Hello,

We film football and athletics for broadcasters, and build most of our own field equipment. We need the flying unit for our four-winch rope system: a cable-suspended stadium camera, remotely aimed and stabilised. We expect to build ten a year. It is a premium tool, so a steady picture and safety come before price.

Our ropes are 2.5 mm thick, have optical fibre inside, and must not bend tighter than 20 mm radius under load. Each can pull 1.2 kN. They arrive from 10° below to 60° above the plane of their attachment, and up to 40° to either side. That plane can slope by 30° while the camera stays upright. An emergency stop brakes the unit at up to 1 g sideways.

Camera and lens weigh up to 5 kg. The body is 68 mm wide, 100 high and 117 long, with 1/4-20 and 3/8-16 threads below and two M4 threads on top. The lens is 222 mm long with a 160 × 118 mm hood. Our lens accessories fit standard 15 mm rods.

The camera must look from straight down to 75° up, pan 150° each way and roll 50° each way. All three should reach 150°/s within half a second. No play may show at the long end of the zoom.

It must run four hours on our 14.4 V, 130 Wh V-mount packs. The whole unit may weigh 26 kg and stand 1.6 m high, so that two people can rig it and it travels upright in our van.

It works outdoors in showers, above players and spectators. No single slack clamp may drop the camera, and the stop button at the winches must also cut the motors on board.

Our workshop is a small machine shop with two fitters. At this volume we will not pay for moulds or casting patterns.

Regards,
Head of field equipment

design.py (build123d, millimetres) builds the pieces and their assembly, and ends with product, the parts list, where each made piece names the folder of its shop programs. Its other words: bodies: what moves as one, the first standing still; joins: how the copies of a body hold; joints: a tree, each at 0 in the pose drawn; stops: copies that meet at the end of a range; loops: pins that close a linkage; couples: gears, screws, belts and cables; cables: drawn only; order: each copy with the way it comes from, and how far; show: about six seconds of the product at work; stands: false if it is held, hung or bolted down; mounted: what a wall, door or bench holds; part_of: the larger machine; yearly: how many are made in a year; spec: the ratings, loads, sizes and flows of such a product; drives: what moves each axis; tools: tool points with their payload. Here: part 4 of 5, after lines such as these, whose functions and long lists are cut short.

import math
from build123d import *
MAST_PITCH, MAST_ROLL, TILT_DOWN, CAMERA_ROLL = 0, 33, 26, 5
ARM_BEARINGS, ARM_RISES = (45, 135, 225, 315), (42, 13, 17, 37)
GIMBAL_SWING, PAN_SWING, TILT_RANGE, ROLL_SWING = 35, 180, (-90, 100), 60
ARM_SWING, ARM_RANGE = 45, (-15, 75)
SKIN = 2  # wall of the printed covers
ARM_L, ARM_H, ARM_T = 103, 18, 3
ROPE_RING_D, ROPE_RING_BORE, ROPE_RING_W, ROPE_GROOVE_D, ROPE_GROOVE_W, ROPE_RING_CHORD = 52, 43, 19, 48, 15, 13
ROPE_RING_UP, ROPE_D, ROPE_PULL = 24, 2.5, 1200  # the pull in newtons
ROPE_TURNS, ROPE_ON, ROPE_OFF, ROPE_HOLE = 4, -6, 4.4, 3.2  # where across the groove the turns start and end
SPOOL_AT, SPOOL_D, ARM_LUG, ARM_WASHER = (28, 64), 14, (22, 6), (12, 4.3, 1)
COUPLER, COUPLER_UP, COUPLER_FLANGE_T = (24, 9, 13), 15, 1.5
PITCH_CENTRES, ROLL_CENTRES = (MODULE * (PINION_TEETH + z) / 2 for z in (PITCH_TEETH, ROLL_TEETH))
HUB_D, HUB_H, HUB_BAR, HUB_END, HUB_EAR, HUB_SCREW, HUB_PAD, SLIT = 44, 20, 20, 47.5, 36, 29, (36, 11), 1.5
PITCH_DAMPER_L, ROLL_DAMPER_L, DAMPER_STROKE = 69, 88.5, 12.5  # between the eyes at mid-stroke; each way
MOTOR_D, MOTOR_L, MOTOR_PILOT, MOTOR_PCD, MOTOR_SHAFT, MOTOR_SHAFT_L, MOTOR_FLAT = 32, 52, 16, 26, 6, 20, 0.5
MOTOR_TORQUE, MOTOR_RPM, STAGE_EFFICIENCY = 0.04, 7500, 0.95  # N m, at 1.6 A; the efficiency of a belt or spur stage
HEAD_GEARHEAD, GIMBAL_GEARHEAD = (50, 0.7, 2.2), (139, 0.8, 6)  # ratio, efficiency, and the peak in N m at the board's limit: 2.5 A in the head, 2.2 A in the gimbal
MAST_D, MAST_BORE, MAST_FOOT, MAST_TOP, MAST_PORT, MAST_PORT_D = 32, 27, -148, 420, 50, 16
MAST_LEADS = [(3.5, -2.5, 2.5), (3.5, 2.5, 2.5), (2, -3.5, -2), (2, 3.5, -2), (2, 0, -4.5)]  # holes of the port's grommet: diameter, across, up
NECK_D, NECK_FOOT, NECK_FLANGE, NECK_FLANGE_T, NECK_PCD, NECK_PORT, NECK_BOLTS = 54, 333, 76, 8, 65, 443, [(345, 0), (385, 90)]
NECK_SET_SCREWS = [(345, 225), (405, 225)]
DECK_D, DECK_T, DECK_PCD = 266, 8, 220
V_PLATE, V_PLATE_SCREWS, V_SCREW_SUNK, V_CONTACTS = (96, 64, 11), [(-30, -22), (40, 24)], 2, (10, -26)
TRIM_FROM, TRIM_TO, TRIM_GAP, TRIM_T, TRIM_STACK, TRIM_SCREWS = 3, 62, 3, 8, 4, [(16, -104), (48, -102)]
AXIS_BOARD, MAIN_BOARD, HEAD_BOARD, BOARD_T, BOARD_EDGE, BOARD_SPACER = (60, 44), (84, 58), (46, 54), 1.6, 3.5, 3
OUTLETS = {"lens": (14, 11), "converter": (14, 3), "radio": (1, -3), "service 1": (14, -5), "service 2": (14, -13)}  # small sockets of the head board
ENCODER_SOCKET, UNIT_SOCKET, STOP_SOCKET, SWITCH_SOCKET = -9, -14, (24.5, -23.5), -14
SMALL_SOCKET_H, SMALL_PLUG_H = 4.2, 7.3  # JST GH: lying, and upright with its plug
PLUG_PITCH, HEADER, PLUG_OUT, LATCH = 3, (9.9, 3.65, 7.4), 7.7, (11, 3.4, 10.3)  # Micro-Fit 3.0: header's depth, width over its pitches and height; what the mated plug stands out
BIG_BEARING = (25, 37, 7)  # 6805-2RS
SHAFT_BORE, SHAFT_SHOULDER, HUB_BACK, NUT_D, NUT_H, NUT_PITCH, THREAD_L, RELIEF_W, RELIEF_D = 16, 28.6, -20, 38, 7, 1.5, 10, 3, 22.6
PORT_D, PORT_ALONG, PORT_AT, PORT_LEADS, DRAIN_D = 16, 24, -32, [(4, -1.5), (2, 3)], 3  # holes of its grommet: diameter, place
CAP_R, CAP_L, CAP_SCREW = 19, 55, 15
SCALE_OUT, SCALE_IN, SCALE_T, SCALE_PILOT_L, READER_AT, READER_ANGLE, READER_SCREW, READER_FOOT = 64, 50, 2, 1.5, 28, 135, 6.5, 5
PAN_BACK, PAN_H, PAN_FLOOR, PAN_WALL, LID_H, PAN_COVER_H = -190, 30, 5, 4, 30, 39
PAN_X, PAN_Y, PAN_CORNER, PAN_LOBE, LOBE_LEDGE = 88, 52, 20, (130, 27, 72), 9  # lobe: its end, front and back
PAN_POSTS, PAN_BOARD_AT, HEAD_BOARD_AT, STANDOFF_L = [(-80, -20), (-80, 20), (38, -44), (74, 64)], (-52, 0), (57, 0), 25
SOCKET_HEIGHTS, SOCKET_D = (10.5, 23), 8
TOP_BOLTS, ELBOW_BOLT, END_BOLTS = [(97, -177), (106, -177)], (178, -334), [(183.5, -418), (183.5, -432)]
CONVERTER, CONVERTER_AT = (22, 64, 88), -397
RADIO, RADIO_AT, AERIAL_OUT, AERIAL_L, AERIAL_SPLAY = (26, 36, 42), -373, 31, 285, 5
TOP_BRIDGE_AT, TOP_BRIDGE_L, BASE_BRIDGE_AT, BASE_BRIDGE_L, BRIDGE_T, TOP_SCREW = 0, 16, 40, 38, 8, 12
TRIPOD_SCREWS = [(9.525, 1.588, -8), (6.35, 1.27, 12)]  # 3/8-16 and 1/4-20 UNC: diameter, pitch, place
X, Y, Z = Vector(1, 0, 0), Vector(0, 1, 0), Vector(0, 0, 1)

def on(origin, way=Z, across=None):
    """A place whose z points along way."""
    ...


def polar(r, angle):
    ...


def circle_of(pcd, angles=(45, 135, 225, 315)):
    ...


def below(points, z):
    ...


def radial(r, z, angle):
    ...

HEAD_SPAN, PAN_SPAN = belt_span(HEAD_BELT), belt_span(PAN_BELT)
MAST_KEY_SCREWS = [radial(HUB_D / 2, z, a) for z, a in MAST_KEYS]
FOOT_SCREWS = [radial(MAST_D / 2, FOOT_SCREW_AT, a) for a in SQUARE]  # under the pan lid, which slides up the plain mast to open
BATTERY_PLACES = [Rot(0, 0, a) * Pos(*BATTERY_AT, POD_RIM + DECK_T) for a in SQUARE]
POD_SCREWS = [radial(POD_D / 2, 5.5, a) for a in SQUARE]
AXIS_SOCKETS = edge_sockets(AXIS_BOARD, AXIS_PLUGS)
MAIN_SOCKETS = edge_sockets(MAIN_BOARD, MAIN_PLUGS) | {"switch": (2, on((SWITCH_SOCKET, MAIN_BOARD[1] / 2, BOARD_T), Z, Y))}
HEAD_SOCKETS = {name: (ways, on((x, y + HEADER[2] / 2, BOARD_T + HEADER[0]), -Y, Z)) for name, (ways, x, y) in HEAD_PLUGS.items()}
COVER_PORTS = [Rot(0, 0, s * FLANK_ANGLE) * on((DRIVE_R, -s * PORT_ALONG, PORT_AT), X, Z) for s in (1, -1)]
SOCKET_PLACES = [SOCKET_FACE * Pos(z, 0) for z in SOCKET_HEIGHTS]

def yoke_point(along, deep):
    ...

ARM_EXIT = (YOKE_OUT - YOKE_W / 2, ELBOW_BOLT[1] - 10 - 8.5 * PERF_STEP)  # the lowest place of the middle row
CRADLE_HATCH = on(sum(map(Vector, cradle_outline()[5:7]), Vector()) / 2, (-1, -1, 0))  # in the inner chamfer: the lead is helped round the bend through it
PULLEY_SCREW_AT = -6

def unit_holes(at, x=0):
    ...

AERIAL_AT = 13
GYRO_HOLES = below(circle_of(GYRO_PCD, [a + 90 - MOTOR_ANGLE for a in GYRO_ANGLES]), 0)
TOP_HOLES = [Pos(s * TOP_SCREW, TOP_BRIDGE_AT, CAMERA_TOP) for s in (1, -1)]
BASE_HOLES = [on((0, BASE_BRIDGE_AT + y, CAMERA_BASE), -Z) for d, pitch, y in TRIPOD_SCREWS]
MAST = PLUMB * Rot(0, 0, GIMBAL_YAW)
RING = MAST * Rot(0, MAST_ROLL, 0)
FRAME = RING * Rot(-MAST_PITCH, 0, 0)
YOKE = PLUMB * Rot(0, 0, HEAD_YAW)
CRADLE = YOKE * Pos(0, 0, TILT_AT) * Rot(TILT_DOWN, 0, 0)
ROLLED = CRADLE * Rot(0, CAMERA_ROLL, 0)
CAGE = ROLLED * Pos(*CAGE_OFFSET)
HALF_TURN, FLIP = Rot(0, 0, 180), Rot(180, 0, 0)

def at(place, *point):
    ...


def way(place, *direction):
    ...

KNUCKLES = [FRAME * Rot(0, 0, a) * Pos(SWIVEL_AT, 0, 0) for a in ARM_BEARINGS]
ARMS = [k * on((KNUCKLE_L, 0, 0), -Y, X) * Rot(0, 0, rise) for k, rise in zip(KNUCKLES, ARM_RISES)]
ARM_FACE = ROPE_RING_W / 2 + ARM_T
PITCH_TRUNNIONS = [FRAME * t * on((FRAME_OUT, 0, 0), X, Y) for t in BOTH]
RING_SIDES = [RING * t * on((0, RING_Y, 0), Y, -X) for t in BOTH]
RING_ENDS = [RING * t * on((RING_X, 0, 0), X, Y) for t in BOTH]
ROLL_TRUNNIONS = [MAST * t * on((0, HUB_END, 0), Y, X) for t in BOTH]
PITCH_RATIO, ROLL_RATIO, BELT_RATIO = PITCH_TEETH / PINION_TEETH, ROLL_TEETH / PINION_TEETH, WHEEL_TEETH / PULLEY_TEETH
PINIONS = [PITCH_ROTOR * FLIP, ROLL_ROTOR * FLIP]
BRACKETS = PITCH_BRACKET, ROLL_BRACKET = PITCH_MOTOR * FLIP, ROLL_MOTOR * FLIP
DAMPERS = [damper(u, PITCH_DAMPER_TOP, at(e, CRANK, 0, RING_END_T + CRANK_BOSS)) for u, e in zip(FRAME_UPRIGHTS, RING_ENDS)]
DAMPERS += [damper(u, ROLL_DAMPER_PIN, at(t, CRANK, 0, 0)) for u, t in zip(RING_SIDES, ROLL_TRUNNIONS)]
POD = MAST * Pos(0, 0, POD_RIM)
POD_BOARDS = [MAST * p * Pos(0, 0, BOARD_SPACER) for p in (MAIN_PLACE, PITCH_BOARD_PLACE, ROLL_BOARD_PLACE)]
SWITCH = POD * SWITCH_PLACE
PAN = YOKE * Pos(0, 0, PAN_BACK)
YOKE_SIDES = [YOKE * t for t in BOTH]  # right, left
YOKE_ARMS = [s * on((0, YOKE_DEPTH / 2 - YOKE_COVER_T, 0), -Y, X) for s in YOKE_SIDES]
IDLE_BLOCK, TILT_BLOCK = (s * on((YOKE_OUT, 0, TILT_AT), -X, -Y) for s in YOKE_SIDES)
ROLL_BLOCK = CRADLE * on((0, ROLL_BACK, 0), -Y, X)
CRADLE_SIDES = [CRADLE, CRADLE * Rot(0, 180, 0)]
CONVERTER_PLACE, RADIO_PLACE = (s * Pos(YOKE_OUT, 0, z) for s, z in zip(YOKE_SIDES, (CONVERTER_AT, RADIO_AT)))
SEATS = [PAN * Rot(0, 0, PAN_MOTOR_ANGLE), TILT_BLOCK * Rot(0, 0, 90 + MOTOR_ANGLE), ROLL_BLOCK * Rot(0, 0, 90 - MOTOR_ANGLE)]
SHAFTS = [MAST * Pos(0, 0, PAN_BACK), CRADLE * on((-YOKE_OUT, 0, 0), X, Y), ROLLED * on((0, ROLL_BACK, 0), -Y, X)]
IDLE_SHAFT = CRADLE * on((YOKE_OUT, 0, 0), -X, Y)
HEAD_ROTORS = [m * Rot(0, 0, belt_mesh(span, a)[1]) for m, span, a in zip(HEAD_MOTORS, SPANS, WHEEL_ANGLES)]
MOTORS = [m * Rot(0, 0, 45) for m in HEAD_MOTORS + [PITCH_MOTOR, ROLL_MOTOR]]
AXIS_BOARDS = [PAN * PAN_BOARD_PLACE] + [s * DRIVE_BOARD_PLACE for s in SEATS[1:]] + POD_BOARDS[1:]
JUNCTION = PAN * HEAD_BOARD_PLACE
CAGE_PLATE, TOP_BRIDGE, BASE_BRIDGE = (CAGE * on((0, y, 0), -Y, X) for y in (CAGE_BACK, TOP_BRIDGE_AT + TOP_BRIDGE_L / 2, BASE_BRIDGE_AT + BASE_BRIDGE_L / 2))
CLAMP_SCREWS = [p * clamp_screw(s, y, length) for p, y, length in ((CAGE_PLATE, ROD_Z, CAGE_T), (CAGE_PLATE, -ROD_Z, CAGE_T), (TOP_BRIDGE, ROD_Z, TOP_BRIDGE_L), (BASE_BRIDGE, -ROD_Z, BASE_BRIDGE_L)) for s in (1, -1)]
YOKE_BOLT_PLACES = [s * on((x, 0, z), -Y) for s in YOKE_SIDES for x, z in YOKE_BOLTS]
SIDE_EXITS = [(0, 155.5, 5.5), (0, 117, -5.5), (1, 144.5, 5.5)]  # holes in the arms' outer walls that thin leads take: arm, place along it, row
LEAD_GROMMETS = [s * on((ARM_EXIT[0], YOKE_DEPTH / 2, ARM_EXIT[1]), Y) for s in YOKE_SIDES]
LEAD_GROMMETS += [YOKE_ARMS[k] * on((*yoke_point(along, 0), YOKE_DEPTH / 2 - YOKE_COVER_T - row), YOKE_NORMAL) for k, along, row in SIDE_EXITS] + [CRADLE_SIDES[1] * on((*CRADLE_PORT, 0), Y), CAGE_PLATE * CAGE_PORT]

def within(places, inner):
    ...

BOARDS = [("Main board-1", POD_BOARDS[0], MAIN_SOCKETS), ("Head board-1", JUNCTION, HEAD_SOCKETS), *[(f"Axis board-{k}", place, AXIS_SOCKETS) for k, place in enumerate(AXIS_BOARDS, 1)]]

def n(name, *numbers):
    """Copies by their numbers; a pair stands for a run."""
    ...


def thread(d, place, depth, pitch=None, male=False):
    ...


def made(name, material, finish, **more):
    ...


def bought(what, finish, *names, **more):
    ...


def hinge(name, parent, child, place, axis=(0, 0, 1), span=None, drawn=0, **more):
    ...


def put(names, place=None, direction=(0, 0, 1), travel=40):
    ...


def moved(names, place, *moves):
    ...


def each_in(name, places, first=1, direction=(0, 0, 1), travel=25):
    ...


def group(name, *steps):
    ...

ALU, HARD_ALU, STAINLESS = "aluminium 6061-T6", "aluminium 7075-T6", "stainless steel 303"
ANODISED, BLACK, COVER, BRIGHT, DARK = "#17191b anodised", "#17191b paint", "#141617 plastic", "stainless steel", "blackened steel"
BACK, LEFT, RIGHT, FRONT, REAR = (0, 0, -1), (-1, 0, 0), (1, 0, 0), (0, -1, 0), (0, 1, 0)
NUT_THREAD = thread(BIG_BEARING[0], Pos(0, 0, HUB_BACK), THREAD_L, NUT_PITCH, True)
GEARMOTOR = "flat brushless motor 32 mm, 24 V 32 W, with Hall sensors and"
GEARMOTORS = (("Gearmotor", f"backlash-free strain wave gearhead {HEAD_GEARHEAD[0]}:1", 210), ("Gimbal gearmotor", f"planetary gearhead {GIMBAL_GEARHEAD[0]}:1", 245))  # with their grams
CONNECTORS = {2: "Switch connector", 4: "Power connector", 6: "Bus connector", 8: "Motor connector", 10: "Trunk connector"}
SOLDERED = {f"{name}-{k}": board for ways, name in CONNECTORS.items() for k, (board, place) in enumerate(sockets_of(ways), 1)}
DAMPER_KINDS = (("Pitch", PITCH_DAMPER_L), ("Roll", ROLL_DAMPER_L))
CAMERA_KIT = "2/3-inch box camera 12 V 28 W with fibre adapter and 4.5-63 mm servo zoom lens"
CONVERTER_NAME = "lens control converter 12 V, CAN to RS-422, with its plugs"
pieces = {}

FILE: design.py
for entry in (
    *[made(name, HARD_ALU, ANODISED) for name in ("Rope frame", "Knuckle", "Arm plate", "Rope ring", "Frame upright", "Ring side", "Ring end", "Mast hub", "Pitch bracket", "Roll bracket", "Pulley bracket", "Mast foot", "Idle shaft")],
    *[made(name, ALU, ANODISED) for name in ("Arm spool", "Mast", "Safety collar", "Pod neck", "Pod deck", "Pan housing", "Pan plate", "Drive plate", "Bearing cap", "Tilt block", "Roll block", "Yoke arm", "Yoke cover",
                                          "Cradle arm", "Cradle cover", "Cage plate", "Top bridge", "Base bridge")],
    *[made(name, ALU, "aluminium") for name in ("Belt wheel", "Inner spacer", "Outer spacer", "Cradle spacer")],
    *[made(name, ALU, "#6d747b anodised") for name in ("Long rod", "Short rod")],
    *[made(name, STAINLESS, BRIGHT) for name in ("Pitch trunnion", "Roll trunnion")],
    made("Idle block", STAINLESS, BLACK),
    made("Joint shaft", HARD_ALU, ANODISED, threads=[NUT_THREAD]),
    *[made(name, "case-hardening steel 16MnCr5", DARK) for name in ("Pinion", "Pitch sector", "Roll sector")],
    made("Trim weight", "mild steel S235", "zinc steel"),
    made("Lid gasket", "rubber EPDM", "black rubber"),
    *[made(name, "PA12", "#8d9094 plastic") for name in ("Pod bowl", "Pod cover")],
    *[made(name, "PA12", COVER) for name in ("Drive cover", "Motor cap", "Pan lid", "Pan cover", "Radio hood")],
    *[made(name, "FR4", "green plastic") for name in ("Main board", "Axis board", "Head board")],
    bought("wrapped composite bush 6 x 8 x 10", "bronze", "Arm bush", material="steel", grams=1.6),
    bought("flanged composite bush 8 x 10 x 5.5, flange 15", "bronze", "Swivel bush", material="steel", grams=1.9),
    bought("wrapped composite bush 8 x 10 x 5", "bronze", "Pinion bush", material="steel", grams=1.1),
    bought("hardened dowel pin 6 m6 x 12, ISO 8734", "steel", "Stop pin", material="steel", grams=2.6),
    bought("hardened dowel pin 4 m6 x 14, ISO 8734", "steel", "Plate dowel", "Stop dowel", material="steel", grams=1.4),
    bought("rolled spring pin 3 x 20, slit, ISO 8752", DARK, "Rod pin", material="spring steel", grams=0.66),
    bought("large or penny washer ISO7093 M4, 12 x 1, zinc steel", "zinc steel", "Arm washer", material="steel", grams=0.8),
    bought("shoulder screw 8 x 25, M6, ISO 7379, 12.9", "zinc steel", "Swivel pin", threads=[thread(6, Pos(), 11, male=True)]),
    bought("shoulder screw 6 x 25, M5, ISO 7379, 12.9", "zinc steel", "Arm pin", threads=[thread(5, Pos(), 9.5, male=True)]),
    bought("shoulder screw 4 x 10, M3, 12.9", DARK, "Upper damper pin", threads=[thread(3, Pos(), 7, male=True)]),
    bought("shoulder screw 4 x 6, M3, 12.9", DARK, "Lower damper pin", threads=[thread(3, Pos(), 7, male=True)]),
    bought("ISO7040 M6", DARK, "Swivel nut"),
    bought("ISO7040 M5", DARK, "Arm pin nut"),
    bought("ISO10511 M4", DARK, "Arm nut", "Cradle nut"),
    bought("CLINCH M4", DARK, "Yoke nut"),
    bought("ISO4762 M2x8", DARK, "Reader screw"),
    bought("ISO4762 M2.5x6", DARK, "Media screw"),
    bought("ISO4762 M2.5x8", DARK, "Encoder screw", "Pod board screw", "Pan board screw"),
    bought("ISO4762 M3x6", DARK, "Supply screw"),
    bought("ISO4762 M3x8", DARK, "Pan screw"),
    bought("ISO4762 M3x10", DARK, "Pan plate screw", "Unit screw"),
    bought("ISO4762 M3x12", DARK, "Trunnion screw", "Ring screw"),
    bought("ISO4762 M3x30", DARK, "Upright screw"),
    bought("ISO4762 M3x40", DARK, "Roll motor screw"),
    bought("ISO4762 M4x10", DARK, "Short flange screw"),
    bought("ISO4762 M4x12", DARK, "Long flange screw"),
    bought("ISO4762 M4x20", DARK, "Clamp screw", "Pitch sector screw"),
    bought("ISO4762 M5x20", DARK, "Hub screw"),
    bought("ISO4762 M5x45", DARK, "Neck bolt"),
    bought("ISO4762 M5x40", DARK, "Trim screw"),
    bought("ISO7380 M4x8", "zinc steel", "Pod screw"),
    bought("ISO7380 M4x12", DARK, "Plate screw"),
    bought("ISO7380 M4x14", "zinc steel", "Camera top screw"),
    bought("ISO7380 M3x10", DARK, "Gyro screw"),
    bought("ISO7380 M4x35", "zinc steel", "Arm bolt"),
    bought("ISO7380 M4x35", DARK, "Yoke bolt"),
    bought("ISO4762 M4x50", DARK, "Cradle bolt"),
    bought("ISO7380 M5x8", DARK, "Foot screw", "Mast key screw"),
    bought("ISO10642 M3x30", DARK, "Pitch motor screw"),
    bought("ISO10642 M3x35", DARK, "Motor screw"),
    bought("ISO10642 M4x16", DARK, "V plate screw"),
    bought("ISO10642 M4x20", DARK, "Roll sector screw"),
    bought("ISO10642 M5x16", DARK, "Deck screw"),
    bought("ISO4026 M3x3", DARK, "Pinion screw", "Pulley screw"),
    bought("ISO4026 M5x10", DARK, "Neck set screw"),
    bought("TAPPING 2.2x6.5", DARK, "Cover board screw"),
    bought("TAPPING 2.9x13", DARK, "Drive cover screw", "Motor cap screw"),
    bought("TAPPING 2.9x16", DARK, "Bowl screw"),
    bought("socket head screw 3/8-16 UNC x 5/8", DARK, "Large tripod screw", threads=[thread(TRIPOD_SCREWS[0][0], Pos(), 16, TRIPOD_SCREWS[0][1], True)]),
    bought("socket head screw 1/4-20 UNC x 5/8", DARK, "Small tripod screw", threads=[thread(TRIPOD_SCREWS[1][0], Pos(), 16, TRIPOD_SCREWS[1][1], True)]),
    bought("rubber grommet for a 12 mm hole, bore 9, 5 mm wall", "black rubber", "Floor grommet", material="rubber EPDM", grams=0.6),
    bought("slit rubber grommet for a 16 mm hole, sealing five leads, 2.5 mm wall", "black rubber", "Mast grommet", material="rubber EPDM", grams=1.2),
    bought("slit rubber grommet for a 16 mm hole, sealing two leads, 2 mm wall", "black rubber", "Port grommet", material="rubber EPDM", grams=1.2),
    bought("blind rubber grommet for a 10 mm hole, 2.5 mm wall", "#55585b rubber", "Blind grommet", material="rubber EPDM", grams=0.6),
    bought("V-ring seal VA-32", "black rubber", "Mast seal", material="rubber NBR", grams=2.5),
    bought("rubber grommet for a 7 mm hole, bore 5, 2 to 2.5 mm wall", "black rubber", "Lead grommet", material="rubber EPDM", grams=0.2),
    bought("INSERT M4x5", "brass", "Pod insert"),
    bought("BEARING 695", "steel", "Pulley bearing outer", "Pulley bearing inner"),
    bought("BEARING 6901", "steel", "Gimbal bearing outer", "Gimbal bearing inner"),
    bought("BEARING 6805", "steel", "Joint bearing outer", "Joint bearing inner"),
    bought("diametrically magnetised NdFeB disc magnet 6 x 3, for on-axis encoders", "steel", "Encoder magnet", grams=0.6),
    bought("SWITCH rocker", "black plastic", "Main switch"),
    bought("parallel key DIN6885 A 4 x 4 x 10, steel C45", "steel", "Wheel key"),
    bought("shaft nut KM5, M25 x 1.5", "steel", "Lock nut", material="steel", grams=28, threads=[thread(BIG_BEARING[0], Pos(0, 0, NUT_H), NUT_H, NUT_PITCH)]),
    bought("tab washer MB5", "steel", "Tab washer", material="steel", grams=6),
    bought("male-female hexagon standoff M2.5 x 25 + 6, 5 across flats, brass", "brass", "Board standoff", material="brass", grams=4.5, threads=[thread(2.5, Pos(), 6, male=True), thread(2.5, Pos(0, 0, STANDOFF_L), 8)]),
    *[bought(f"Micro-Fit 3.0 header with its keyed, latching plug, {ways} ways", "black plastic", name, material="PA6", grams=0.4 * ways) for ways, name in CONNECTORS.items()],
    bought("nylon round spacer M2.5 x 3, plain, outside 5", "white plastic", "Board spacer", material="PA6", grams=0.05),
    *[bought(f"{GEARMOTOR} {gearhead}", BLACK, name, grams=grams, threads=[thread(3, p, 7) for p in below(circle_of(MOTOR_PCD), 0)]) for name, gearhead, grams in GEARMOTORS],
    *[bought(f"{GEARMOTOR} {gearhead}", "steel", f"{name} shaft", grams=7) for name, gearhead, grams in GEARMOTORS],
    bought("timing pulley HTD 3M, 16 teeth, for 15 wide, D-bore 6", "aluminium", "Motor pulley", material="aluminium", grams=8, threads=[thread(3, radial(6, PULLEY_SCREW_AT, 0), 3)]),
    bought("toothed belt HTD 384-3M-15", "black rubber", "Pan belt", material="rubber", grams=14),
    bought("toothed belt HTD 300-3M-15", "black rubber", "Tilt belt", "Roll belt", material="rubber", grams=11),
    bought("absolute magnetic encoder module, 14 bit, SSI, 3.3 V", "black plastic", "Gimbal encoder", grams=6),
    bought("magnetic scale ring 64 x 50 x 2, absolute", "#3a3632 plastic", "Encoder ring", grams=12),
    bought("read head for a magnetic scale ring, 18 bit, SSI, 3.3 V", "black plastic", "Encoder reader", grams=3),
    *[bought(f"oil damper, 25 mm stroke, {length} mm between its eyes", finish, f"{kind} damper {part}", grams=grams) for kind, length in DAMPER_KINDS for part, finish, grams in (("body", BLACK, 14), ("rod", BRIGHT, 5))],
    bought("capsule slip ring 16 mm, 18 ways of 2 A", "black plastic", "Slip ring case", grams=28),
    bought("capsule slip ring 16 mm, 18 ways of 2 A", "black plastic", "Slip ring rotor", grams=6),
    bought("V-mount battery plate with sprung latch and side release button", "black plastic", "V plate", material="PA6-GF30", grams=70),
    bought("V-mount lithium-ion battery 14.4 V 130 Wh with protection and thermistor", "#26282b plastic", "Battery", grams=820),
    bought("fibre to CAN media converter with optical video multiplexer and fail-safe stop contact, 9-36 V 3 W", "#33363a paint", "Media converter", grams=60),
    bought("weatherproof optical fibre coupler with mounting flange", "black plastic", "Fibre coupler", material="aluminium", grams=8),
    bought("DC/DC converter 18-36 V to 12 V 60 W, potted", "#33363a paint", "Camera supply", grams=55),
    bought("panel socket M8, 4 poles", BRIGHT, "Service socket", grams=2.5, threads=[thread(SOCKET_D, Pos(), 9, 1, True)]),
    bought(CONVERTER_NAME, "#1b2a3a paint", "Lens converter", grams=160, threads=[thread(3, p, 9) for p in unit_holes(CONVERTER_AT)]),
    bought(CONVERTER_NAME, "#3f9a55 plastic", "Terminal plug", grams=10),
    bought(CONVERTER_NAME, "#9a9da0 plastic", "Data plug", grams=18),
    bought("radio modem 433 MHz, 12 V 2 W", BLACK, "Radio", grams=70, threads=[thread(3, p, 8) for p in unit_holes(RADIO_AT)] + [thread(6.35, on((RADIO[0], 0, AERIAL_AT), X), 7, 0.706)]),
    bought("half-wave whip aerial 433 MHz with SMA elbow", COVER, "Aerial", grams=45, threads=[thread(6.35, on((0, 0, 0), X), 6, 0.706, True)]),
    bought("three-axis gyro unit, CAN, 9-36 V 2 W", BLACK, "Gyro", grams=140, threads=[thread(3, p, 8) for p in GYRO_HOLES]),
    bought(CAMERA_KIT, "#202326 paint", "Camera", grams=1450, threads=[thread(4, p, 8) for p in TOP_HOLES] + [thread(d, p, 10, pitch) for (d, pitch, y), p in zip(TRIPOD_SCREWS, BASE_HOLES)]),
    bought(CAMERA_KIT, BLACK, "Camera plug", grams=12),
    bought(CAMERA_KIT, BLACK, "Fibre adapter", grams=250),
    bought(CAMERA_KIT, BLACK, "Lens barrel", grams=1750),
    bought(CAMERA_KIT, "#0b1418 plastic", "Lens glass", material="glass", grams=120),
    bought(CAMERA_KIT, "#0f1011 plastic", "Lens hood", grams=130),
):
    pieces.update(entry)

FOUR = range(1, 5)


def run(k, count):
    """The k-th run of so many copies."""
    return (k - 1) * count + 1, k * count


def motor(k):
    name, k = ("Gearmotor", k) if k <= 3 else ("Gimbal gearmotor", k - 3)
    return [f"{name}-{k}", f"{name} shaft-{k}"]


def damper_parts(k):
    kind, number = DAMPER_KINDS[(k - 1) // 2][0], (k - 1) % 2 + 1
    return [f"{kind} damper {part}-{number}" for part in ("body", "rod")]


def fitted(*boards):
    """These boards with their sockets."""
    return [*boards, *[socket for socket, board in SOLDERED.items() if board in boards]]


def head_fixed(k):
    """What stays with the seat of head joint k."""
    return (n("Joint bearing outer", run(k, 2)) + n("Plate screw", run(k, 4)) + n("Plate dowel", run(k, 2)) + n("Reader screw", run(k, 2)) + n("Motor screw", run(k, 3))
            + [f"{name}-{k}" for name in ("Outer spacer", "Encoder reader", "Gearmotor", "Pulley bracket", "Pulley bearing outer")])


def head_covers(k):
    return (n("Drive plate", k - 1) + n("Drive cover", k - 1) + n("Drive cover screw", run(k - 1, 3)) + n("Motor cap", k - 1) + n("Motor cap screw", run(k - 1, 2))
            + fitted(f"Axis board-{k}") + n("Cover board screw", run(k - 1, 4)) + n("Port grommet", run(k - 1, 2)))


def head_turning(k):
    return n("Joint bearing inner", run(k, 2)) + [f"{name}-{k}" for name in ("Joint shaft", "Inner spacer", "Wheel key", "Belt wheel", "Encoder ring", "Tab washer", "Lock nut")]


AXES = ("pan", "tilt", "roll", "mast pitch", "mast roll")
CARRIERS = ("yoke", "yoke", "cradle", "ring", "ring")
bodies = {
    "frame": n("Rope frame", 1),
    **{f"knuckle {k}": n("Knuckle", k) + n("Swivel pin", k) + n("Swivel nut", k) + n("Arm bush", k) for k in FOUR},
    **{f"arm {k}": n("Arm plate", run(k, 2)) + n("Rope ring", k) + n("Arm spool", run(k, 2)) + n("Arm bolt", run(k, 4)) + n("Arm nut", run(k, 4)) + n("Arm washer", k) + n("Arm pin", k) + n("Arm pin nut", k)
       + n("Fibre coupler", 1) * (k == 1) for k in FOUR},
    "ring": n("Ring side", 1, 2) + n("Ring end", 1, 2) + n("Ring screw", (1, 8)) + n("Gimbal bearing outer", (1, 4)) + n("Gimbal encoder", 1, 2) + n("Encoder screw", (1, 4)) + n("Gimbal gearmotor", 1, 2)
    + n("Pitch bracket", 1) + n("Roll bracket", 1) + n("Pinion bush", 1, 2) + n("Stop pin", 1, 2) + n("Pitch motor screw", (1, 3)) + n("Roll motor screw", (1, 3)) + n("Lower damper pin", 1, 2) + n("Upper damper pin", 3, 4),
    **{f"damper {k}": damper_parts(k)[:1] for k in FOUR},
    **{f"damper rod {k}": damper_parts(k)[1:] for k in FOUR},
    "mast": n("Mast hub", 1) + n("Hub screw", 1) + n("Roll trunnion", 1, 2) + n("Roll sector", 1) + n("Roll sector screw", (1, 4)) + n("Gimbal bearing inner", 3, 4) + n("Encoder magnet", 2) + n("Lower damper pin", 3, 4)
    + n("Mast", 1) + n("Mast grommet", 1) + n("Neck set screw", 1, 2) + n("Safety collar", 1) + n("Mast key screw", (1, 3)) + n("Pod neck", 1) + n("Neck bolt", 1, 2) + n("Pod deck", 1) + n("Deck screw", (1, 4)) + n("Pod bowl", 1) + n("Bowl screw", (1, 4))
    + n("Pod insert", (1, 4)) + n("Pod cover", 1) + n("Pod screw", (1, 4)) + n("Main switch", 1) + n("V plate", (1, 4)) + n("V plate screw", (1, 8)) + n("Battery", (1, 4)) + fitted("Main board-1", "Axis board-4", "Axis board-5")
    + n("Board spacer", (1, 12)) + n("Pod board screw", (1, 12)) + n("Media converter", 1) + n("Media screw", 1, 2) + n("Mast foot", 1) + n("Foot screw", (1, 4)) + n("Slip ring case", 1)
    + n("Trim weight", (1, 4 * TRIM_STACK)) + n("Trim screw", (1, 8)) + n("Mast seal", 1) + head_turning(1) + n("Long flange screw", (1, 4)),
    "yoke": head_fixed(1) + head_fixed(2) + head_covers(2) + n("Pan housing", 1) + n("Floor grommet", 1) + n("Lead grommet", (1, 5)) + n("Pan plate", 1) + n("Pan belt", 1) + n("Tilt belt", 1) + n("Pan lid", 1) + n("Pan cover", 1) + n("Pan screw", (1, 8))
    + n("Lid gasket", 1) + n("Pan plate screw", (1, 3)) + n("Board standoff", (1, 4)) + fitted("Axis board-1", "Head board-1")
    + n("Board spacer", (13, 16)) + n("Pan board screw", (1, 8)) + n("Camera supply", 1) + n("Supply screw", 1, 2) + n("Service socket", 1, 2) + n("Slip ring rotor", 1) + n("Yoke arm", 1, 2) + n("Yoke cover", 1, 2)
    + n("Yoke bolt", (1, 10)) + n("Yoke nut", (1, 10)) + n("Tilt block", 1) + n("Idle block", 1) + n("Bearing cap", 1) + n("Plate screw", (13, 16)) + n("Joint bearing outer", 7) + n("Lens converter", 1) + n("Terminal plug", 1)
    + n("Data plug", 1) + n("Radio hood", 1) + n("Radio", 1) + n("Aerial", 1) + n("Unit screw", (1, 4)),
    "cradle": head_turning(2) + head_fixed(3) + head_covers(3) + n("Roll belt", 1) + n("Idle shaft", 1) + n("Joint bearing inner", 7) + n("Short flange screw", (1, 8)) + n("Roll block", 1) + n("Cradle arm", 1, 2)
    + n("Cradle cover", 1, 2) + n("Cradle spacer", (1, 4)) + n("Lead grommet", 6) + n("Cradle bolt", (1, 8)) + n("Cradle nut", (1, 8)) + n("Blind grommet", 1, 2) + n("Stop dowel", 1) + n("Gyro", 1) + n("Gyro screw", 1, 2),
    "cage": head_turning(3) + n("Long flange screw", (5, 8)) + n("Cage plate", 1) + n("Lead grommet", 7) + n("Long rod", 1, 2) + n("Short rod", 1, 2) + n("Top bridge", 1) + n("Base bridge", 1) + n("Clamp screw", (1, 8)) + n("Rod pin", (1, 6)) + n("Stop dowel", 2)
    + n("Camera", 1) + n("Camera plug", 1) + n("Fibre adapter", 1) + n("Camera top screw", 1, 2) + n("Large tripod screw", 1) + n("Small tripod screw", 1) + n("Lens barrel", 1) + n("Lens glass", 1) + n("Lens hood", 1),
    **{f"{AXES[k - 1]} rotor": n("Gearmotor shaft", k) + n("Motor pulley", k) + n("Pulley screw", k) + n("Pulley bearing inner", k) for k in (1, 2, 3)},
    **{f"{AXES[k + 2]} rotor": n("Gimbal gearmotor shaft", k) + n("Pinion", k) + n("Pinion screw", k) for k in (1, 2)},
}

joins = [
    *[[f"Swivel bush-{k}", "Rope frame-1", "press"] for k in range(1, 9)],
    *[[f"Arm bush-{k}", f"Knuckle-{k}", "press"] for k in FOUR],
    *[[f"Roll trunnion-{k}", "Mast hub-1", "press"] for k in (1, 2)],
    *[[f"Gimbal bearing outer-{k}", seat, "press"] for k, seat in zip(FOUR, n("Ring end", 1, 2) + n("Ring side", 1, 2))],
    *[[f"Pinion bush-{k}", seat, "press"] for k, seat in ((1, "Pitch bracket-1"), (2, "Roll bracket-1"))],
    *[[f"Stop pin-{k}", seat, "press"] for k, seat in ((1, "Ring end-1"), (2, "Roll bracket-1"))],
    *[[dowel, seat, "press"] for k, seat in enumerate(("Pan housing-1", "Tilt block-1", "Roll block-1"), 1) for dowel in n("Plate dowel", run(k, 2))],
    *[[f"Stop dowel-{k}", f"Joint shaft-{k + 1}", "press"] for k in (1, 2)],
    *[[f"Pulley bearing outer-{k}", f"Pulley bracket-{k}", "press"] for k in (1, 2, 3)],
    *[[nut, f"Yoke cover-{k}", "press"] for k in (1, 2) for nut in n("Yoke nut", run(k, 5))],
    *[[pin, rod, "press"] for pin, rod in zip(n("Rod pin", (1, 6)), n("Long rod", 1, 2) + n("Short rod", 1, 2, 1, 2))],
    *[[socket, board, "solder"] for socket, board in SOLDERED.items()],
    ["Mast seal-1", "Mast-1", "press"],
    ["Encoder magnet-1", "Pitch trunnion-2", "glue"],
    ["Encoder magnet-2", "Roll trunnion-2", "glue"],
    ["Mast hub-1", "Mast-1", "clamp"],
    *[[f"Pod insert-{k}", "Pod bowl-1", "press"] for k in FOUR],  # knurled, and melted in with a hot tip
    ["Main switch-1", "Pod bowl-1", "snap"],
    *[[f"Battery-{k}", f"V plate-{k}", "snap"] for k in FOUR],
    *[[f"Encoder ring-{k}", f"Belt wheel-{k}", "glue"] for k in (1, 2, 3)],
    ["Joint bearing inner-7", "Idle shaft-1", "glue"],  # retaining compound
    *[[f"Pulley bearing inner-{k}", f"Gearmotor shaft-{k}", "glue"] for k in (1, 2, 3)],  # low-strength retaining compound
    *[[rod, holder, "clamp"] for kind, bridge in (("Long rod", "Top bridge-1"), ("Short rod", "Base bridge-1")) for rod in n(kind, 1, 2) for holder in ("Cage plate-1", bridge)],
]

DAMPER_ENDS = [("frame", "ring")] * 2 + [("ring", "mast")] * 2
DAMPER_LENGTHS = [PITCH_DAMPER_L] * 2 + [ROLL_DAMPER_L] * 2
joints = [
    hinge("mast pitch", "frame", "ring", FRAME, RIGHT, (-GIMBAL_SWING, GIMBAL_SWING), MAST_PITCH),
    hinge("mast roll", "ring", "mast", RING, REAR, (-GIMBAL_SWING, GIMBAL_SWING), -MAST_ROLL),
    hinge("pan", "mast", "yoke", PAN, span=(-PAN_SWING, PAN_SWING)),  # the slip ring turns without end; the fibre lead outside sets the limit
    hinge("tilt", "yoke", "cradle", CRADLE, RIGHT, TILT_RANGE, TILT_DOWN),
    hinge("roll", "cradle", "cage", ROLLED, REAR, (-ROLL_SWING, ROLL_SWING), CAMERA_ROLL),
    *[hinge(f"{axis} rotor", carrier, f"{axis} rotor", motor) for axis, carrier, motor in zip(AXES, CARRIERS, MOTORS)],
    *[hinge(f"swivel {k}", "frame", f"knuckle {k}", p, span=(-ARM_SWING, ARM_SWING), holds_by="load") for k, p in zip(FOUR, KNUCKLES)],
    *[hinge(f"arm {k}", f"knuckle {k}", f"arm {k}", p, span=ARM_RANGE, drawn=rise, holds_by="load") for k, p, rise in zip(FOUR, ARMS, ARM_RISES)],
    *[hinge(f"damper {k}", upper, f"damper {k}", body) for k, (upper, lower), (body, rod) in zip(FOUR, DAMPER_ENDS, DAMPERS)],
    *[{**hinge(f"damper rod {k}", f"damper {k}", f"damper rod {k}", body, RIGHT, (-DAMPER_STROKE, DAMPER_STROKE), (rod.position - body.position).length - length), "type": "slide"} for k, (body, rod), length in zip(FOUR, DAMPERS, DAMPER_LENGTHS)],
]
STOPS = {"mast pitch": ["Stop pin-1", "Pitch sector-1"], "mast roll": ["Stop pin-2", "Roll sector-1"], "tilt": ["Stop dowel-1", "Tilt block-1"], "roll": ["Stop dowel-2", "Roll block-1"]}
stops = [{"joint": joint["name"], "at": end, "between": STOPS[joint["name"]]} for joint in joints if joint["name"] in STOPS for end in joint["range"]]

RATIOS = (BELT_RATIO,) * 3 + (PITCH_RATIO, ROLL_RATIO)
drives = [
    {"joint": axis, "by": motor(k), "rated": round(MOTOR_TORQUE * gearing * efficiency * ratio * STAGE_EFFICIENCY, 1), "peak": round(peak * ratio * STAGE_EFFICIENCY, 1), "speed": round(6 * MOTOR_RPM / gearing / ratio), "brake": False}
    for k, (axis, ratio, (gearing, efficiency, peak)) in enumerate(zip(AXES, RATIOS, [HEAD_GEARHEAD] * 3 + [GIMBAL_GEARHEAD] * 2), 1)
]
couples = [
    *[{"follows": f"{axis} rotor", "drive": axis, "between": [f"Motor pulley-{k}", f"Belt wheel-{k}"], "belt": f"{axis.title()} belt-1"} for k, axis in enumerate(AXES[:3], 1)],
    {"follows": "mast pitch rotor", "drive": "mast pitch", "ratio": -PITCH_RATIO, "between": ["Pinion-1", "Pitch sector-1"]},
    {"follows": "mast roll rotor", "drive": "mast roll", "ratio": ROLL_RATIO, "between": ["Pinion-2", "Roll sector-1"]},
]


# ---- Order of assembly
def bearing(kind, k):
    return [f"{kind} bearing outer-{k}", f"{kind} bearing inner-{k}"]


def damper_steps(k):
    rod = DAMPERS[k - 1][1]
    return [put(damper_parts(k), rod), put(n("Lower damper pin", k), rod)]


def board_group(name, place):
    return group(name, put([name]), put(fitted(name)[1:], place, travel=15))


def head_joint(k, plate):
    """Bearings, shaft, encoder and belt stage of head joint k, into a seat that is there."""
    seat, shaft, rotor = SEATS[k - 1], SHAFTS[k - 1], HEAD_ROTORS[k - 1]
    return [
        put(bearing("Joint", 2 * k - 1), seat, BACK), put(n("Outer spacer", k), seat, BACK), put(n("Inner spacer", k), seat, BACK), put(bearing("Joint", 2 * k), seat, BACK),
        put(n("Plate dowel", run(k, 2)), seat, BACK), put([plate], seat, BACK), put(n("Plate screw", run(k, 4)) + n("Pan plate screw", (1, 3)) * (k == 1), seat, BACK),
        put(n("Encoder reader", k), seat, BACK), put(n("Reader screw", run(k, 2)), seat, BACK),
        group(f"shaft {k}", put(n("Joint shaft", k)), *[put(n("Stop dowel", k - 1), shaft)] * (k > 1)), put([f"@shaft {k}"], seat, travel=75), put(n("Wheel key", k), shaft, RIGHT, 12),
        group(f"wheel {k}", put(n("Belt wheel", k)), put(n("Encoder ring", k), seat)), put([f"@wheel {k}"], seat, BACK), put(n("Tab washer", k), seat, BACK), put(n("Lock nut", k), seat, BACK),
        group(f"pulley bracket {k}", put(n("Pulley bracket", k)), put(bearing("Pulley", k), seat)),
        put(motor(k), seat, travel=60), put(n("Motor pulley", k), seat, BACK), put(n("Pulley screw", k), rotor, RIGHT, 8),
        {"put": [f"{AXES[k - 1].title()} belt-1"], "in_place": "wound"},  # the closed belt is slipped over pulley and wheel, and the motor is slid out to tension it
        put([f"@pulley bracket {k}"], seat, BACK), put(n("Motor screw", run(k, 3)), seat, BACK),
    ]


def cover_steps(k):
    seat = SEATS[k - 1]
    return [
        group(f"cover {k}", put(n("Drive cover", k - 1)), put([f"@Axis board-{k}"], seat, travel=50), put(n("Cover board screw", run(k - 1, 4)), seat, travel=50),
              *each_in("Port grommet", within([seat], COVER_PORTS), 2 * k - 3, travel=8)),
        put(n("Motor cap", k - 1), seat, travel=60), put(n("Motor cap screw", run(k - 1, 2)), seat, BACK),
        put([f"@cover {k}"], seat, BACK, 50), put(n("Drive cover screw", run(k - 1, 3)), seat),
    ]


def arm_steps(k):
    knuckle, arm = KNUCKLES[k - 1], ARMS[k - 1]
    return [
        group(f"knuckle {k}", put(n("Knuckle", k)), put(n("Arm bush", k), arm)),
        group(f"arm {k}", put(n("Arm plate", 2 * k - 1)), put(n("Rope ring", k) + n("Arm spool", run(k, 2)), arm), put(n("Arm plate", 2 * k), arm),
              put(n("Arm washer", k), arm, BACK), put(n("Arm bolt", run(k, 4)), arm, BACK), *[put(n("Fibre coupler", 1), arm)] * (k == 1), put(n("Arm nut", run(k, 4)), arm)),
        put([f"@knuckle {k}"], knuckle, RIGHT), put(n("Swivel pin", k), knuckle), put(n("Swivel nut", k), knuckle, BACK),
        put([f"@arm {k}"], arm, RIGHT), put(n("Arm pin", k), arm), put(n("Arm pin nut", k), arm, BACK),
    ]


def yoke_bolts(*numbers):
    return [put(n("Yoke bolt", k), YOKE_BOLT_PLACES[k - 1], travel=50) for k in numbers]


order = [
    *[board_group(name, place) for name, place, sockets in BOARDS],
    *[group(f"motor {k}", put(motor(k + 3)), put(n("Pinion", k), p), put(n("Pinion screw", k), p, RIGHT, 8)) for k, p in enumerate(PINIONS, 1)],
    group("pitch bracket", put(n("Pitch bracket", 1)), put(n("Pinion bush", 1), PITCH_BRACKET)),
    group("roll bracket", put(n("Roll bracket", 1)), put(n("Pinion bush", 2) + n("Stop pin", 2), ROLL_BRACKET)),
    group("side 1", put(n("Ring side", 1)), put(bearing("Gimbal", 3), RING_SIDES[0], BACK), put(["@roll bracket"], RING_SIDES[0], BACK)),
    group("side 2", put(n("Ring side", 2)), put(bearing("Gimbal", 4), RING_SIDES[1], BACK), put(n("Gimbal encoder", 2), RING_SIDES[1]), put(n("Encoder screw", 3, 4), RING_SIDES[1])),
    group("end 1", put(n("Ring end", 1)), put(bearing("Gimbal", 1), RING_ENDS[0]), put(n("Stop pin", 1), RING_ENDS[0]), put(["@motor 1"], RING_ENDS[0], BACK),
          put(n("Pitch sector", 1), RING_ENDS[0]), put(["@pitch bracket"], RING_ENDS[0]), put(n("Pitch motor screw", (1, 3)), RING_ENDS[0])),
    group("end 2", put(n("Ring end", 2)), put(bearing("Gimbal", 2), RING_ENDS[1]), put(n("Gimbal encoder", 1), RING_ENDS[1], BACK), put(n("Encoder screw", 1, 2), RING_ENDS[1], BACK)),
    group("gimbal", put(n("Mast hub", 1)), put(n("Roll sector", 1), MAST, REAR), put(n("Roll sector screw", (1, 4)), MAST, REAR), *each_in("Roll trunnion", ROLL_TRUNNIONS), put(n("Encoder magnet", 2), ROLL_TRUNNIONS[1]),
          put(n("Safety collar", 1), MAST), *damper_steps(3), *damper_steps(4), put(["@side 1"], RING_SIDES[0]), put(["@side 2"], RING_SIDES[1]),
          moved(["@motor 2"], RING, (0, -26, 0), (60, 0, 0)), put(n("Roll motor screw", (1, 3)), RING_SIDES[0]),
          *[put(n("Upper damper pin", k), DAMPERS[k - 1][0], BACK) for k in (3, 4)],
          put(["@end 1"], RING_ENDS[0], travel=70), put(["@end 2"], RING_ENDS[1]), put(n("Ring screw", (1, 4)), RING_SIDES[0]), put(n("Ring screw", (5, 8)), RING_SIDES[1]),
          *damper_steps(1), *damper_steps(2)),
    put(n("Rope frame", 1)), put(n("Swivel bush", 1, 3, 5, 7), FRAME), put(n("Swivel bush", 2, 4, 6, 8), FRAME, BACK), put(["@gimbal"], FRAME, travel=80),
    group("trunnion 2", put(n("Pitch trunnion", 2)), put(n("Encoder magnet", 1), PITCH_TRUNNIONS[1], BACK)),
    put(n("Pitch trunnion", 1), PITCH_TRUNNIONS[0]), put(["@trunnion 2"], PITCH_TRUNNIONS[1]), *[put(n("Trunnion screw", run(k, 2)), PITCH_TRUNNIONS[k - 1]) for k in (1, 2)], put(n("Pitch sector screw", 1, 2), FRAME, RIGHT),
    put(n("Frame upright", 1, 2), FRAME), put(n("Upright screw", (1, 4)), FRAME, BACK), *[put(n("Upper damper pin", k), DAMPERS[k - 1][0], BACK) for k in (1, 2)],
    *[step for k in FOUR for step in arm_steps(k)],
    group("pan unit", put(n("Pan housing", 1)), put(n("Floor grommet", 1), PAN), *each_in("Service socket", within([PAN], SOCKET_PLACES)), put(n("Board spacer", (13, 16)) + n("Board standoff", (1, 4)), PAN),
          put(n("Camera supply", 1), PAN), put(n("Supply screw", 1, 2), PAN), put(["@Axis board-1"], PAN), put(["@Head board-1"], PAN), put(n("Pan board screw", (1, 8)), PAN),
          *head_joint(1, "Pan plate-1"), put(["Slip ring case-1", "Slip ring rotor-1"], PAN, travel=80), put(n("Mast foot", 1), PAN), put(n("Long flange screw", (1, 4)), PAN),
          put(n("Pan cover", 1), PAN, BACK, 50), put(n("Pan screw", (5, 8)), PAN, BACK), put(n("Lid gasket", 1), PAN, travel=80), put(n("Mast", 1), PAN), *each_in("Foot screw", within([MAST], FOOT_SCREWS), travel=10),
          *[put(n(name, 1), PAN, travel=MAST_TOP - PAN_BACK) for name in ("Pan lid", "Mast seal")]),
    put(["@pan unit"], MAST, BACK, MAST_TOP + HUB_H), put(n("Mast grommet", 1), MAST, REAR, 12), *each_in("Mast key screw", within([MAST], MAST_KEY_SCREWS), travel=10), put(n("Hub screw", 1), MAST, REAR),
    group("bowl", put(n("Pod bowl", 1)), *each_in("Pod insert", within([POD], POD_SCREWS)), put(n("Main switch", 1), SWITCH)),
    group("pod", put(n("Pod deck", 1)), put(n("Pod neck", 1), POD, BACK), put(n("Deck screw", (1, 4)), POD), put(n("V plate", (1, 4)), POD), put(n("V plate screw", (1, 8)), POD),
          put(n("Board spacer", (1, 12)), POD, BACK), *[put([name], POD, BACK) for name in ("@Main board-1", "@Axis board-4", "@Axis board-5", "Media converter-1")], put(n("Pod board screw", (1, 12)) + n("Media screw", 1, 2), POD, BACK),
          put(["@bowl"], POD, BACK, 150), put(n("Bowl screw", (1, 4)), POD)),
    put(["@pod"], MAST, travel=110), *each_in("Neck bolt", [MAST * radial(1, z, a) for z, a in NECK_BOLTS], travel=55), *each_in("Neck set screw", [MAST * radial(1, z, a) for z, a in NECK_SET_SCREWS], travel=15),
    group("right arm", put(n("Yoke arm", 1)), *each_in("Lead grommet", LEAD_GROMMETS[2:4], 3, travel=8), put(["Lens converter-1", "Terminal plug-1", "Data plug-1"], CONVERTER_PLACE, RIGHT), put(n("Unit screw", 1, 2), CONVERTER_PLACE, LEFT)),
    group("left arm", put(n("Yoke arm", 2)), put(n("Lead grommet", 5), LEAD_GROMMETS[4], travel=8), put(n("Radio hood", 1), RADIO_PLACE, RIGHT), put(n("Radio", 1), RADIO_PLACE, RIGHT), put(n("Unit screw", 3, 4), RADIO_PLACE, LEFT)),
    *[group(f"yoke cover {k}", put(n("Yoke cover", k)), put(n("Yoke nut", run(k, 5)), YOKE_ARMS[k - 1], BACK)) for k in (1, 2)],
    put(["@right arm"], YOKE_ARMS[0]), put(["@left arm"], YOKE_ARMS[1]), moved(["@yoke cover 1"], YOKE, (0, 0, -90), (0, 60, 0)), put(["@yoke cover 2"], YOKE_ARMS[1], BACK), *each_in("Lead grommet", LEAD_GROMMETS[:2], travel=8),
    *yoke_bolts(1, 2, 3, 6, 7, 8), put(n("Pan screw", (1, 4)), PAN),
    group("tilt unit", put(n("Tilt block", 1)), *head_joint(2, "Drive plate-1"), *cover_steps(2)),
    group("idle unit", put(n("Idle block", 1)), put(bearing("Joint", 7), IDLE_BLOCK, BACK), put(n("Idle shaft", 1), IDLE_BLOCK), put(n("Bearing cap", 1), IDLE_BLOCK, BACK), put(n("Plate screw", (13, 16)), IDLE_BLOCK, BACK)),
    group("cradle", put(n("Roll block", 1)), *each_in("Cradle arm", CRADLE_SIDES, travel=50), put(n("Lead grommet", 6), LEAD_GROMMETS[5], travel=8), *each_in("Blind grommet", within(CRADLE_SIDES, [CRADLE_HATCH]), travel=8),
          *[put(n("Cradle spacer", run(k, 2)), side, BACK, 45) for k, side in enumerate(CRADLE_SIDES, 1)], *each_in("Cradle cover", CRADLE_SIDES, direction=BACK), put(n("Cradle bolt", (1, 8)), CRADLE, travel=55), put(n("Cradle nut", (1, 8)), CRADLE, BACK),
          put(["@tilt unit"], SHAFTS[1], BACK), put(n("Short flange screw", (1, 4)), SHAFTS[1]), put(["@idle unit"], IDLE_SHAFT, BACK), put(n("Short flange screw", (5, 8)), IDLE_SHAFT),
          *head_joint(3, "Drive plate-2"), put(n("Gyro", 1), ROLL_BLOCK), put(n("Gyro screw", 1, 2), ROLL_BLOCK, BACK), *cover_steps(3)),
    put(["@cradle"], YOKE, BACK), *yoke_bolts(4, 5, 9, 10), put(n("Aerial", 1), RADIO_PLACE, RIGHT),
    group("cage", put(n("Cage plate", 1)), put(n("Lead grommet", 7), LEAD_GROMMETS[6], travel=8), put(n("Long rod", 1, 2) + n("Short rod", 1, 2), CAGE_PLATE), put(n("Rod pin", 1, 2), CAGE), put(n("Rod pin", 3, 4), CAGE, BACK), *each_in("Clamp screw", CLAMP_SCREWS[:4])),
    put(["@cage"], CAGE_PLATE), put(n("Long flange screw", (5, 8)), CAGE_PLATE),
    group("camera", put(["Camera-1", "Fibre adapter-1", "Lens barrel-1", "Lens glass-1", "Lens hood-1"]), put(n("Top bridge", 1), CAGE), put(n("Camera top screw", 1, 2), CAGE), put(n("Base bridge", 1), CAGE, BACK), put(["Large tripod screw-1", "Small tripod screw-1"], CAGE, BACK)),

    put(["@camera"], CAGE, FRONT, 320), *each_in("Clamp screw", CLAMP_SCREWS[4:], 5), put(n("Rod pin", 5, 6), CAGE, BACK), moved(n("Camera plug", 1), CAGE, (0, 10, 0), (-70, 0, 0)),
    *[put(n("Trim weight", run(k + 1, 4)), POD, travel=60) for k in range(TRIM_STACK)], put(n("Trim screw", (1, 8)), POD, travel=60),
    *[moved(n("Battery", k), MAST * p, (20, 0, 0), (0, 0, 70)) for k, p in zip(FOUR, BATTERY_PLACES)], put(n("Pod cover", 1), POD, travel=80), *each_in("Pod screw", within([POD], POD_SCREWS), travel=12),
]


# ---- Ropes and leads
def cable(d, finish, *legs):
    """Each leg: a body, a place, and points in that place; the lead runs smoothly through them."""
    stops = [(body, at(place, *p)) for body, place, *points in legs for p in points]
    steps = [(b[1] - a[1]) / (b[1] - a[1]).length ** 2 for a, b in zip(stops, stops[1:])]  # the shorter step steers
    return {"d": d, "finish": finish, "through": [[body, list(p), list((u + v).normalized())] for (body, p), u, v in zip(stops, steps[:1] + steps, steps + steps[-1:])]}


def coil(r, start, turns, z0, z1, centre=(0, 0)):
    count = round(6 * abs(turns))
    return [(centre[0] + x, centre[1] + y, z0 + (z1 - z0) * k / count) for k in range(count + 1) for x, y in [polar(r, start + 360 * turns * k / count)]]


def plug_backs(sockets):
    return {name: place * Pos(PLUG_OUT, 0, HEADER[2] / 2) for name, (ways, place) in sockets.items()}


def upright_backs(sockets):
    return {name: on((x, y, BOARD_T + SMALL_PLUG_H), Y, Z) for name, (x, y) in sockets.items()}


# Where the leads leave each board's plugs, toward x
AXIS_BACKS = plug_backs(AXIS_SOCKETS) | {"encoder": Pos(AXIS_BOARD[0] / 2, ENCODER_SOCKET, BOARD_T + SMALL_SOCKET_H / 2), "unit": on((UNIT_SOCKET, -AXIS_BOARD[1] / 2, BOARD_T + SMALL_SOCKET_H / 2), Z, -Y)}
MAIN = {name: POD_BOARDS[0] * p for name, p in (plug_backs(MAIN_SOCKETS) | upright_backs({"stop": STOP_SOCKET})).items()}
HEAD = {name: JUNCTION * p for name, p in (plug_backs(HEAD_SOCKETS) | upright_backs(OUTLETS)).items()}
AXIS = {k: {name: board * p for name, p in AXIS_BACKS.items()} for k, board in enumerate(AXIS_BOARDS, 1)}


def out_of(plug):
    return plug, (0, 0, 0), (1, 0, 0)


def into(plug):
    return plug, (1, 0, 0), (0, 0, 0)


def port(k, side, hole, outward=1):
    """Through a hole of the grommet in this side of a drive's cover."""
    return SEATS[k - 1] * COVER_PORTS[side < 0] * Pos(PORT_LEADS[hole][1], 0, -SKIN / 2), (0, 0, -SKIN * outward), (0, 0, SKIN * outward)


def mast_port(hole):
    d, x, z = MAST_LEADS[hole]
    return [(x, y, MAST_PORT + z) for y in (MAST_BORE / 2 - 2, MAST_D / 2 + 1)]


def rope(k, reach, rise, tail):
    """The turns take nine tenths of the pull, and the stopper knot in the eye holds the rest; the knotted tail hangs over the ring's lower side."""
    body, ring, r = f"arm {k}", ARMS[k - 1] * Pos(ARM_L, ROPE_RING_UP, 0), (ROPE_GROOVE_D + ROPE_D) / 2
    turns = coil(r, 270, 0.04 - ROPE_TURNS, ROPE_ON, ROPE_OFF)
    hole = [(0, -y, ROPE_OFF) for y in (ROPE_GROOVE_D / 2 - 2, ROPE_RING_CHORD, ROPE_RING_CHORD - 5)]
    side = -math.copysign(ARM_FACE + 12, way(ring, 0, 0, 1).Z)
    plumb = Pos(at(ring, 0, -7, side))
    return [
        cable(ROPE_D, ROPE_GREY, (body, ring, (reach - ARM_L, rise - ROPE_RING_UP, ROPE_ON), (4, -r, ROPE_ON), *turns, (1, -r, ROPE_OFF), *hole, (0, -3, (ROPE_OFF + side) / 2)), (body, plumb, (0, 0, 0), (0, 0, -6), (0, 0, -tail))),
        cable(2.6 * ROPE_D, ROPE_GREY, (body, ring, *hole[1:])),
        *[cable(2.6 * ROPE_D, ROPE_GREY, (body, plumb, (0, 0, 7 - tail), (0, 0, 1 - tail)))] * (tail > ROPE_RING_D),
    ]


def tie(body, place, width, depth, tail):
    """A cable tie round a bar that runs along z; its tail stands out toward x."""
    x, y = width / 2 + TIE_D / 2, depth / 2 + TIE_D / 2
    half = [(x, y - 1), (x - 1, y), (x - 2, y), (2 - x, y), (1 - x, y), (-x, y - 1), (-x, y - 2), (-x, 2 - y)]
    return cable(TIE_D, LEAD_BLACK, (body, place, *[(a, b, 0) for a, b in [(x, 1 - y), (x, y - 2), *half, *[(-a, -b) for a, b in half[:4]], (x + tail, -y)]]))


def gimbal_leads(k, turn, side):
    """From a pod board through the neck, past the neck bolts and out of the mast's port."""
    pod = POD * turn
    return (
        [("mast", *out_of(AXIS[k]["motor"])), ("mast", pod, (-50, 60, -14), (-43, 49, -21), (-31, 45, -22), (-2.5, 27, -20), (-3, 12, -23), (-5.5, 8.5, -48), (-5.5, 8.5, -133)), ("mast", MAST, (2.5 * side, 1, 110), (2.5 * side, 1, 64), *mast_port(side > 0))],
        [("mast", *out_of(AXIS[k]["encoder"])), ("mast", pod, (-40, 44, -10), (-35, 37, -13), (-30, 35, -14), (1, 27, -16), (-1, 12, -18), (-9, 5, -43), (-9, 5, -133)), ("mast", MAST, (4.5 * side, -2, 110), (4 * side, -2, 60), *mast_port(2 + (side > 0)))],
    )


def drive_leads(k, body, side):
    """Phase, Hall sensor and encoder leads of the tilt or roll drive; the bus takes the cover's other port."""
    seat, reader = SEATS[k - 1], polar(READER_AT + 4, READER_ANGLE)
    turn = [(89, 16, -36), (84, 24, -34)] if side > 0 else [(88, 0, -37), (82, -18, -28)]
    return [
        *[cable(d, colour, (body, *out_of(AXIS[k]["motor"] * Pos(0, 0, lift))), (body, seat * Pos(0, 0, lift), *turn, (52, 23 * side, -32), (40, 28 * side, -32)), (body, *port(k, side, hole)),
                (body, seat * Pos(0, -lift * side, 0), (53, 51 * side, -24), (73, 38 * side, -8), (92, 26 * side, 14), (103, 12 * side, 37), (HEAD_SPAN + CAP_R + 1, 0, MOTOR_L - 6), (HEAD_SPAN + 15, 0, MOTOR_L - 6)))
          for hole, (d, colour, lift) in enumerate(((4, "#6e1a1c plastic", -1.2), (2, "white plastic", 2)))],
        cable(2, "grey plastic", (body, *out_of(AXIS[k]["encoder"])), (body, seat, (81, -16, -42), (74, -23, -45), (67, -23, -45), (-3, -39, -41), (-32, -11, -37), (-38, 18, -30), (-36, 30, -18), (-30, 30, -8), (-26, 26, -6.3), (*reader, -6.3))),
    ]


def bus_into_cover(k, body, side):
    return [(body, *port(k, side, 0, -1)), (body, SEATS[k - 1], (26, 27 * side, -35), (5, 31 * side, -36), (-7, 19 * side, -34)), (body, *into(AXIS[k][f"bus {1 + (side < 0)}"]))]


def bus_into_shaft(k, body, side):
    return [(body, *out_of(AXIS[k][f"bus {1 + (side < 0)}"])), (body, SEATS[k - 1], (-8, 14 * side, -39), (-24, 24 * side, -42), (-35, 11 * side, -44), (-16, 0, -45), (0, 0, -29), (0, 0, -16))]


def arm_point(along, deep, y):
    x, z = yoke_point(along, deep)
    return x, y, z


def down_arm(y, lift=0):
    """Along the inside of a yoke arm, in its side's coordinates."""
    return [(PAN_X - 4, y / 3, lift - 167), (TOP_BOLTS[1][0] + 4, y / 3, lift - 166.5), arm_point(22, 9 - lift, y), arm_point(36, 12 - lift, y), arm_point(150, 11, y), arm_point(175, 8, y)]


def out_of_wall(k):
    """A thin lead's way down an arm, and out through its grommet."""
    arm, along, row = SIDE_EXITS[k]
    return [*down_arm(1.4 * row, 2.5)[:4], arm_point(along - 10, 10, 1.4 * row), arm_point(along, 4, row), arm_point(along, -2, row)]


RIGHT_ARM, LEFT_ARM = YOKE_SIDES
OUT_OF_ARM = [(188, -3, -335), (185, -4, -380), (ARM_EXIT[0], 0, -398), (ARM_EXIT[0], 10, ARM_EXIT[1]), (ARM_EXIT[0], 17, ARM_EXIT[1])]
PITCH_LEADS, ROLL_LEADS = gimbal_leads(4, Pos(), -1), gimbal_leads(5, HALF_TURN, 1)
LEAD_BLACK, FIBRE, ROPE_GREY, TIE_D = "#101112 plastic", "#c4bd4a plastic", "#2b2c2a plastic", 1.4
POLES = (("red plastic", -1.2), ("black plastic", 1.2))
PACK_WAYS = ([(72, -66, -9)], [(73, 64, -8)], [(-56, 67, -17), (-30, 65, -27), (30, 69, -25), (64, 66, -13)], [(-59, -64, -17), (-30, -63, -28), (30, -70, -24), (64, -66, -13)])
FIBRE_TIE = (103, 20, -482)
TETHER_EYE = CAGE * Pos(24, TOP_BRIDGE_AT, 44.5)  # in the middle of the top bridge's right leg

# Rails. Four 14.4 V packs, two in series twice over, feed two rails of 28.8 V through diodes on the main board; 3.3 V comes from a regulator on each board.
#   Drive, 11.9 A with all five motors at their peak: 15 A fuse, then a power transistor that conducts only while the main switch is on and the media converter's stop contact is shut.
#     The stop button at the winches, or loss of the fibre's light, opens that contact and so cuts all five drives. Only the bridges and their suppressors hang on this rail. No brakes.
#   Auxiliary, 2.7 A: diodes of its own, 5 A fuse and the main switch. It feeds the pod's boards, the media converter and the camera supply, which gives the head 12 V at 5 A.
#   Mast pitch, mast roll: motor and encoder on axis boards 4 and 5, by two leads each through the mast. Mast gyro: on the main board.
#   The trunk passes the slip ring (drive 5 ways, auxiliary 2, return 7, CAN 4) to the head board. From there: pan, axis board 1; tilt, axis board 2, by the bus in the left arm; roll, axis board 3, through the tilt shaft.
#   Camera and head gyro: 12 V and CAN from axis board 3. Lens servo, lens converter, radio and service sockets: the head board's fused outlets. Axis boards 3 and 4 end the CAN bus; spare sockets carry blank plugs.
#   Video: yellow fibre, media converter, coupler on arm 1, and the fibre that leaves rope 1 on its last turn, before the knot.
cables = [
    *rope(1, 880, -12, 20), *rope(2, 560, 14, 20), *rope(3, 520, 40, 68), *rope(4, 620, 3, 106),
    # pod
    *[cable(2, colour, ("mast", MAST * BATTERY_PLACES[k] * Pos(*V_CONTACTS, 0) * Rot(0, 0, facing), (side, 0, V_PLATE[2]), (side, 0, 1 - DECK_T), (side, 0, -DECK_T)), ("mast", POD * Pos(0, 0, side), *points), ("mast", *into(MAIN[f"pack {k + 1}"] * Pos(0, 0, -side))))
      for colour, side in POLES for k, (points, facing) in enumerate(zip(PACK_WAYS, (0, -90, 180, 90)))],
    *[cable(2, "red plastic", ("mast", SWITCH, (3.5 * s, 2, -14), (3.5 * s, 6, -14)), ("mast", POD * Pos(0, 0, 1.2 * s), (69, -38, -21), (101, -32, -11), (111, -27, -7), (113, -19, -7)), ("mast", *into(MAIN["switch"] * Pos(0, 0, -1.2 * s)))) for s in (1, -1)],
    cable(4, LEAD_BLACK, ("mast", *out_of(MAIN["bus"])), ("mast", POD, (49, -70, -9), (5, -94, -10), (-41, -99, -11), (-53, -85, -10)), ("mast", *into(AXIS[5]["bus 1"]))),
    cable(4, LEAD_BLACK, ("mast", *out_of(AXIS[5]["bus 2"])), ("mast", POD, (-66, -48, -7), (-86, -26, -7), (-83, 30, -7), (-60, 62, -6), (-30, 84, -8), (35, 99, -12), (53, 88, -10)), ("mast", *into(AXIS[4]["bus 1"]))),
    cable(2.5, "grey plastic", ("mast", *out_of(AXIS[4]["bus 2"])), ("mast", POD, (50, 43, -18), (44, 36, -23), (2, 37, -31), (-39, 45, -25), (-45, 41, -12), (-46, 31, -6), (-46, 30, -6))),
    cable(2, "red plastic", ("mast", *out_of(MAIN["stop"])), ("mast", POD, (42, 25, -21), (20, 29, -30), (-10, 33, -31), (-35, 39, -24), (-48, 40, -13), (-52, 31, -6), (-52, 30, -6))),
    # gimbal
    cable(3.5, LEAD_BLACK, *PITCH_LEADS[0], ("mast", MAST, (1, 42, 43), (35, 48, 49)), ("ring", RING, (34, 0, 54), (34, -28, 38), (24, -PITCH_CENTRES, 22), (22, -PITCH_CENTRES, 15))),
    cable(3.5, LEAD_BLACK, *ROLL_LEADS[0], ("mast", MAST, (3, 27, 50)), ("ring", RING, (42, 11, 46), (ROLL_CENTRES, -13, 26), (ROLL_CENTRES, -15, 15))),
    cable(2, "grey plastic", *PITCH_LEADS[1], ("mast", MAST, (-12, 34, 44)), ("ring", RING, (-48, 50, 36), (-66, 48, 48), (-68, 22, 38), (-61, 4, 14), (-61, 3, 8))),
    cable(2, "grey plastic", *ROLL_LEADS[1], ("mast", MAST, (5, 40, 36)), ("ring", RING, (23, 0, 38), (16, -42, 32), (6, -63, 23), (2, -68, 14), (2, -68, 8))),
    cable(1, FIBRE, ("arm 1", ARMS[0], (ARM_L + 6, 0, ROPE_OFF), (ARM_L - 10, 0.5, 5.5), (ARM_L - 26, 9, 6.5), (SPOOL_AT[1], COUPLER_UP, 7), ((sum(SPOOL_AT) + COUPLER[0]) / 2, COUPLER_UP, 7))),
    cable(2, LEAD_BLACK, ("arm 1", ARMS[0], ((sum(SPOOL_AT) - COUPLER[0]) / 2, COUPLER_UP, 7), (SPOOL_AT[0], COUPLER_UP, 7), (2, 24, 2)), ("frame", FRAME, (78, 78, 36), (64, 70, 82), (38, 42, 92), (6, 42, 70)),
          ("mast", MAST, (0, 34, 42), *mast_port(4)[::-1], (0, -5, 56), (6, -8, 84), (10, -1, 130), (7, 7, 330), (7, 7, 415)), ("mast", POD, (3, 12, -24), (2.5, 27, -22), (-1, 36, -23), (-43, 53, -24), (-67, 44, -10), (-72, 31, -6), (-72, 30, -6))),
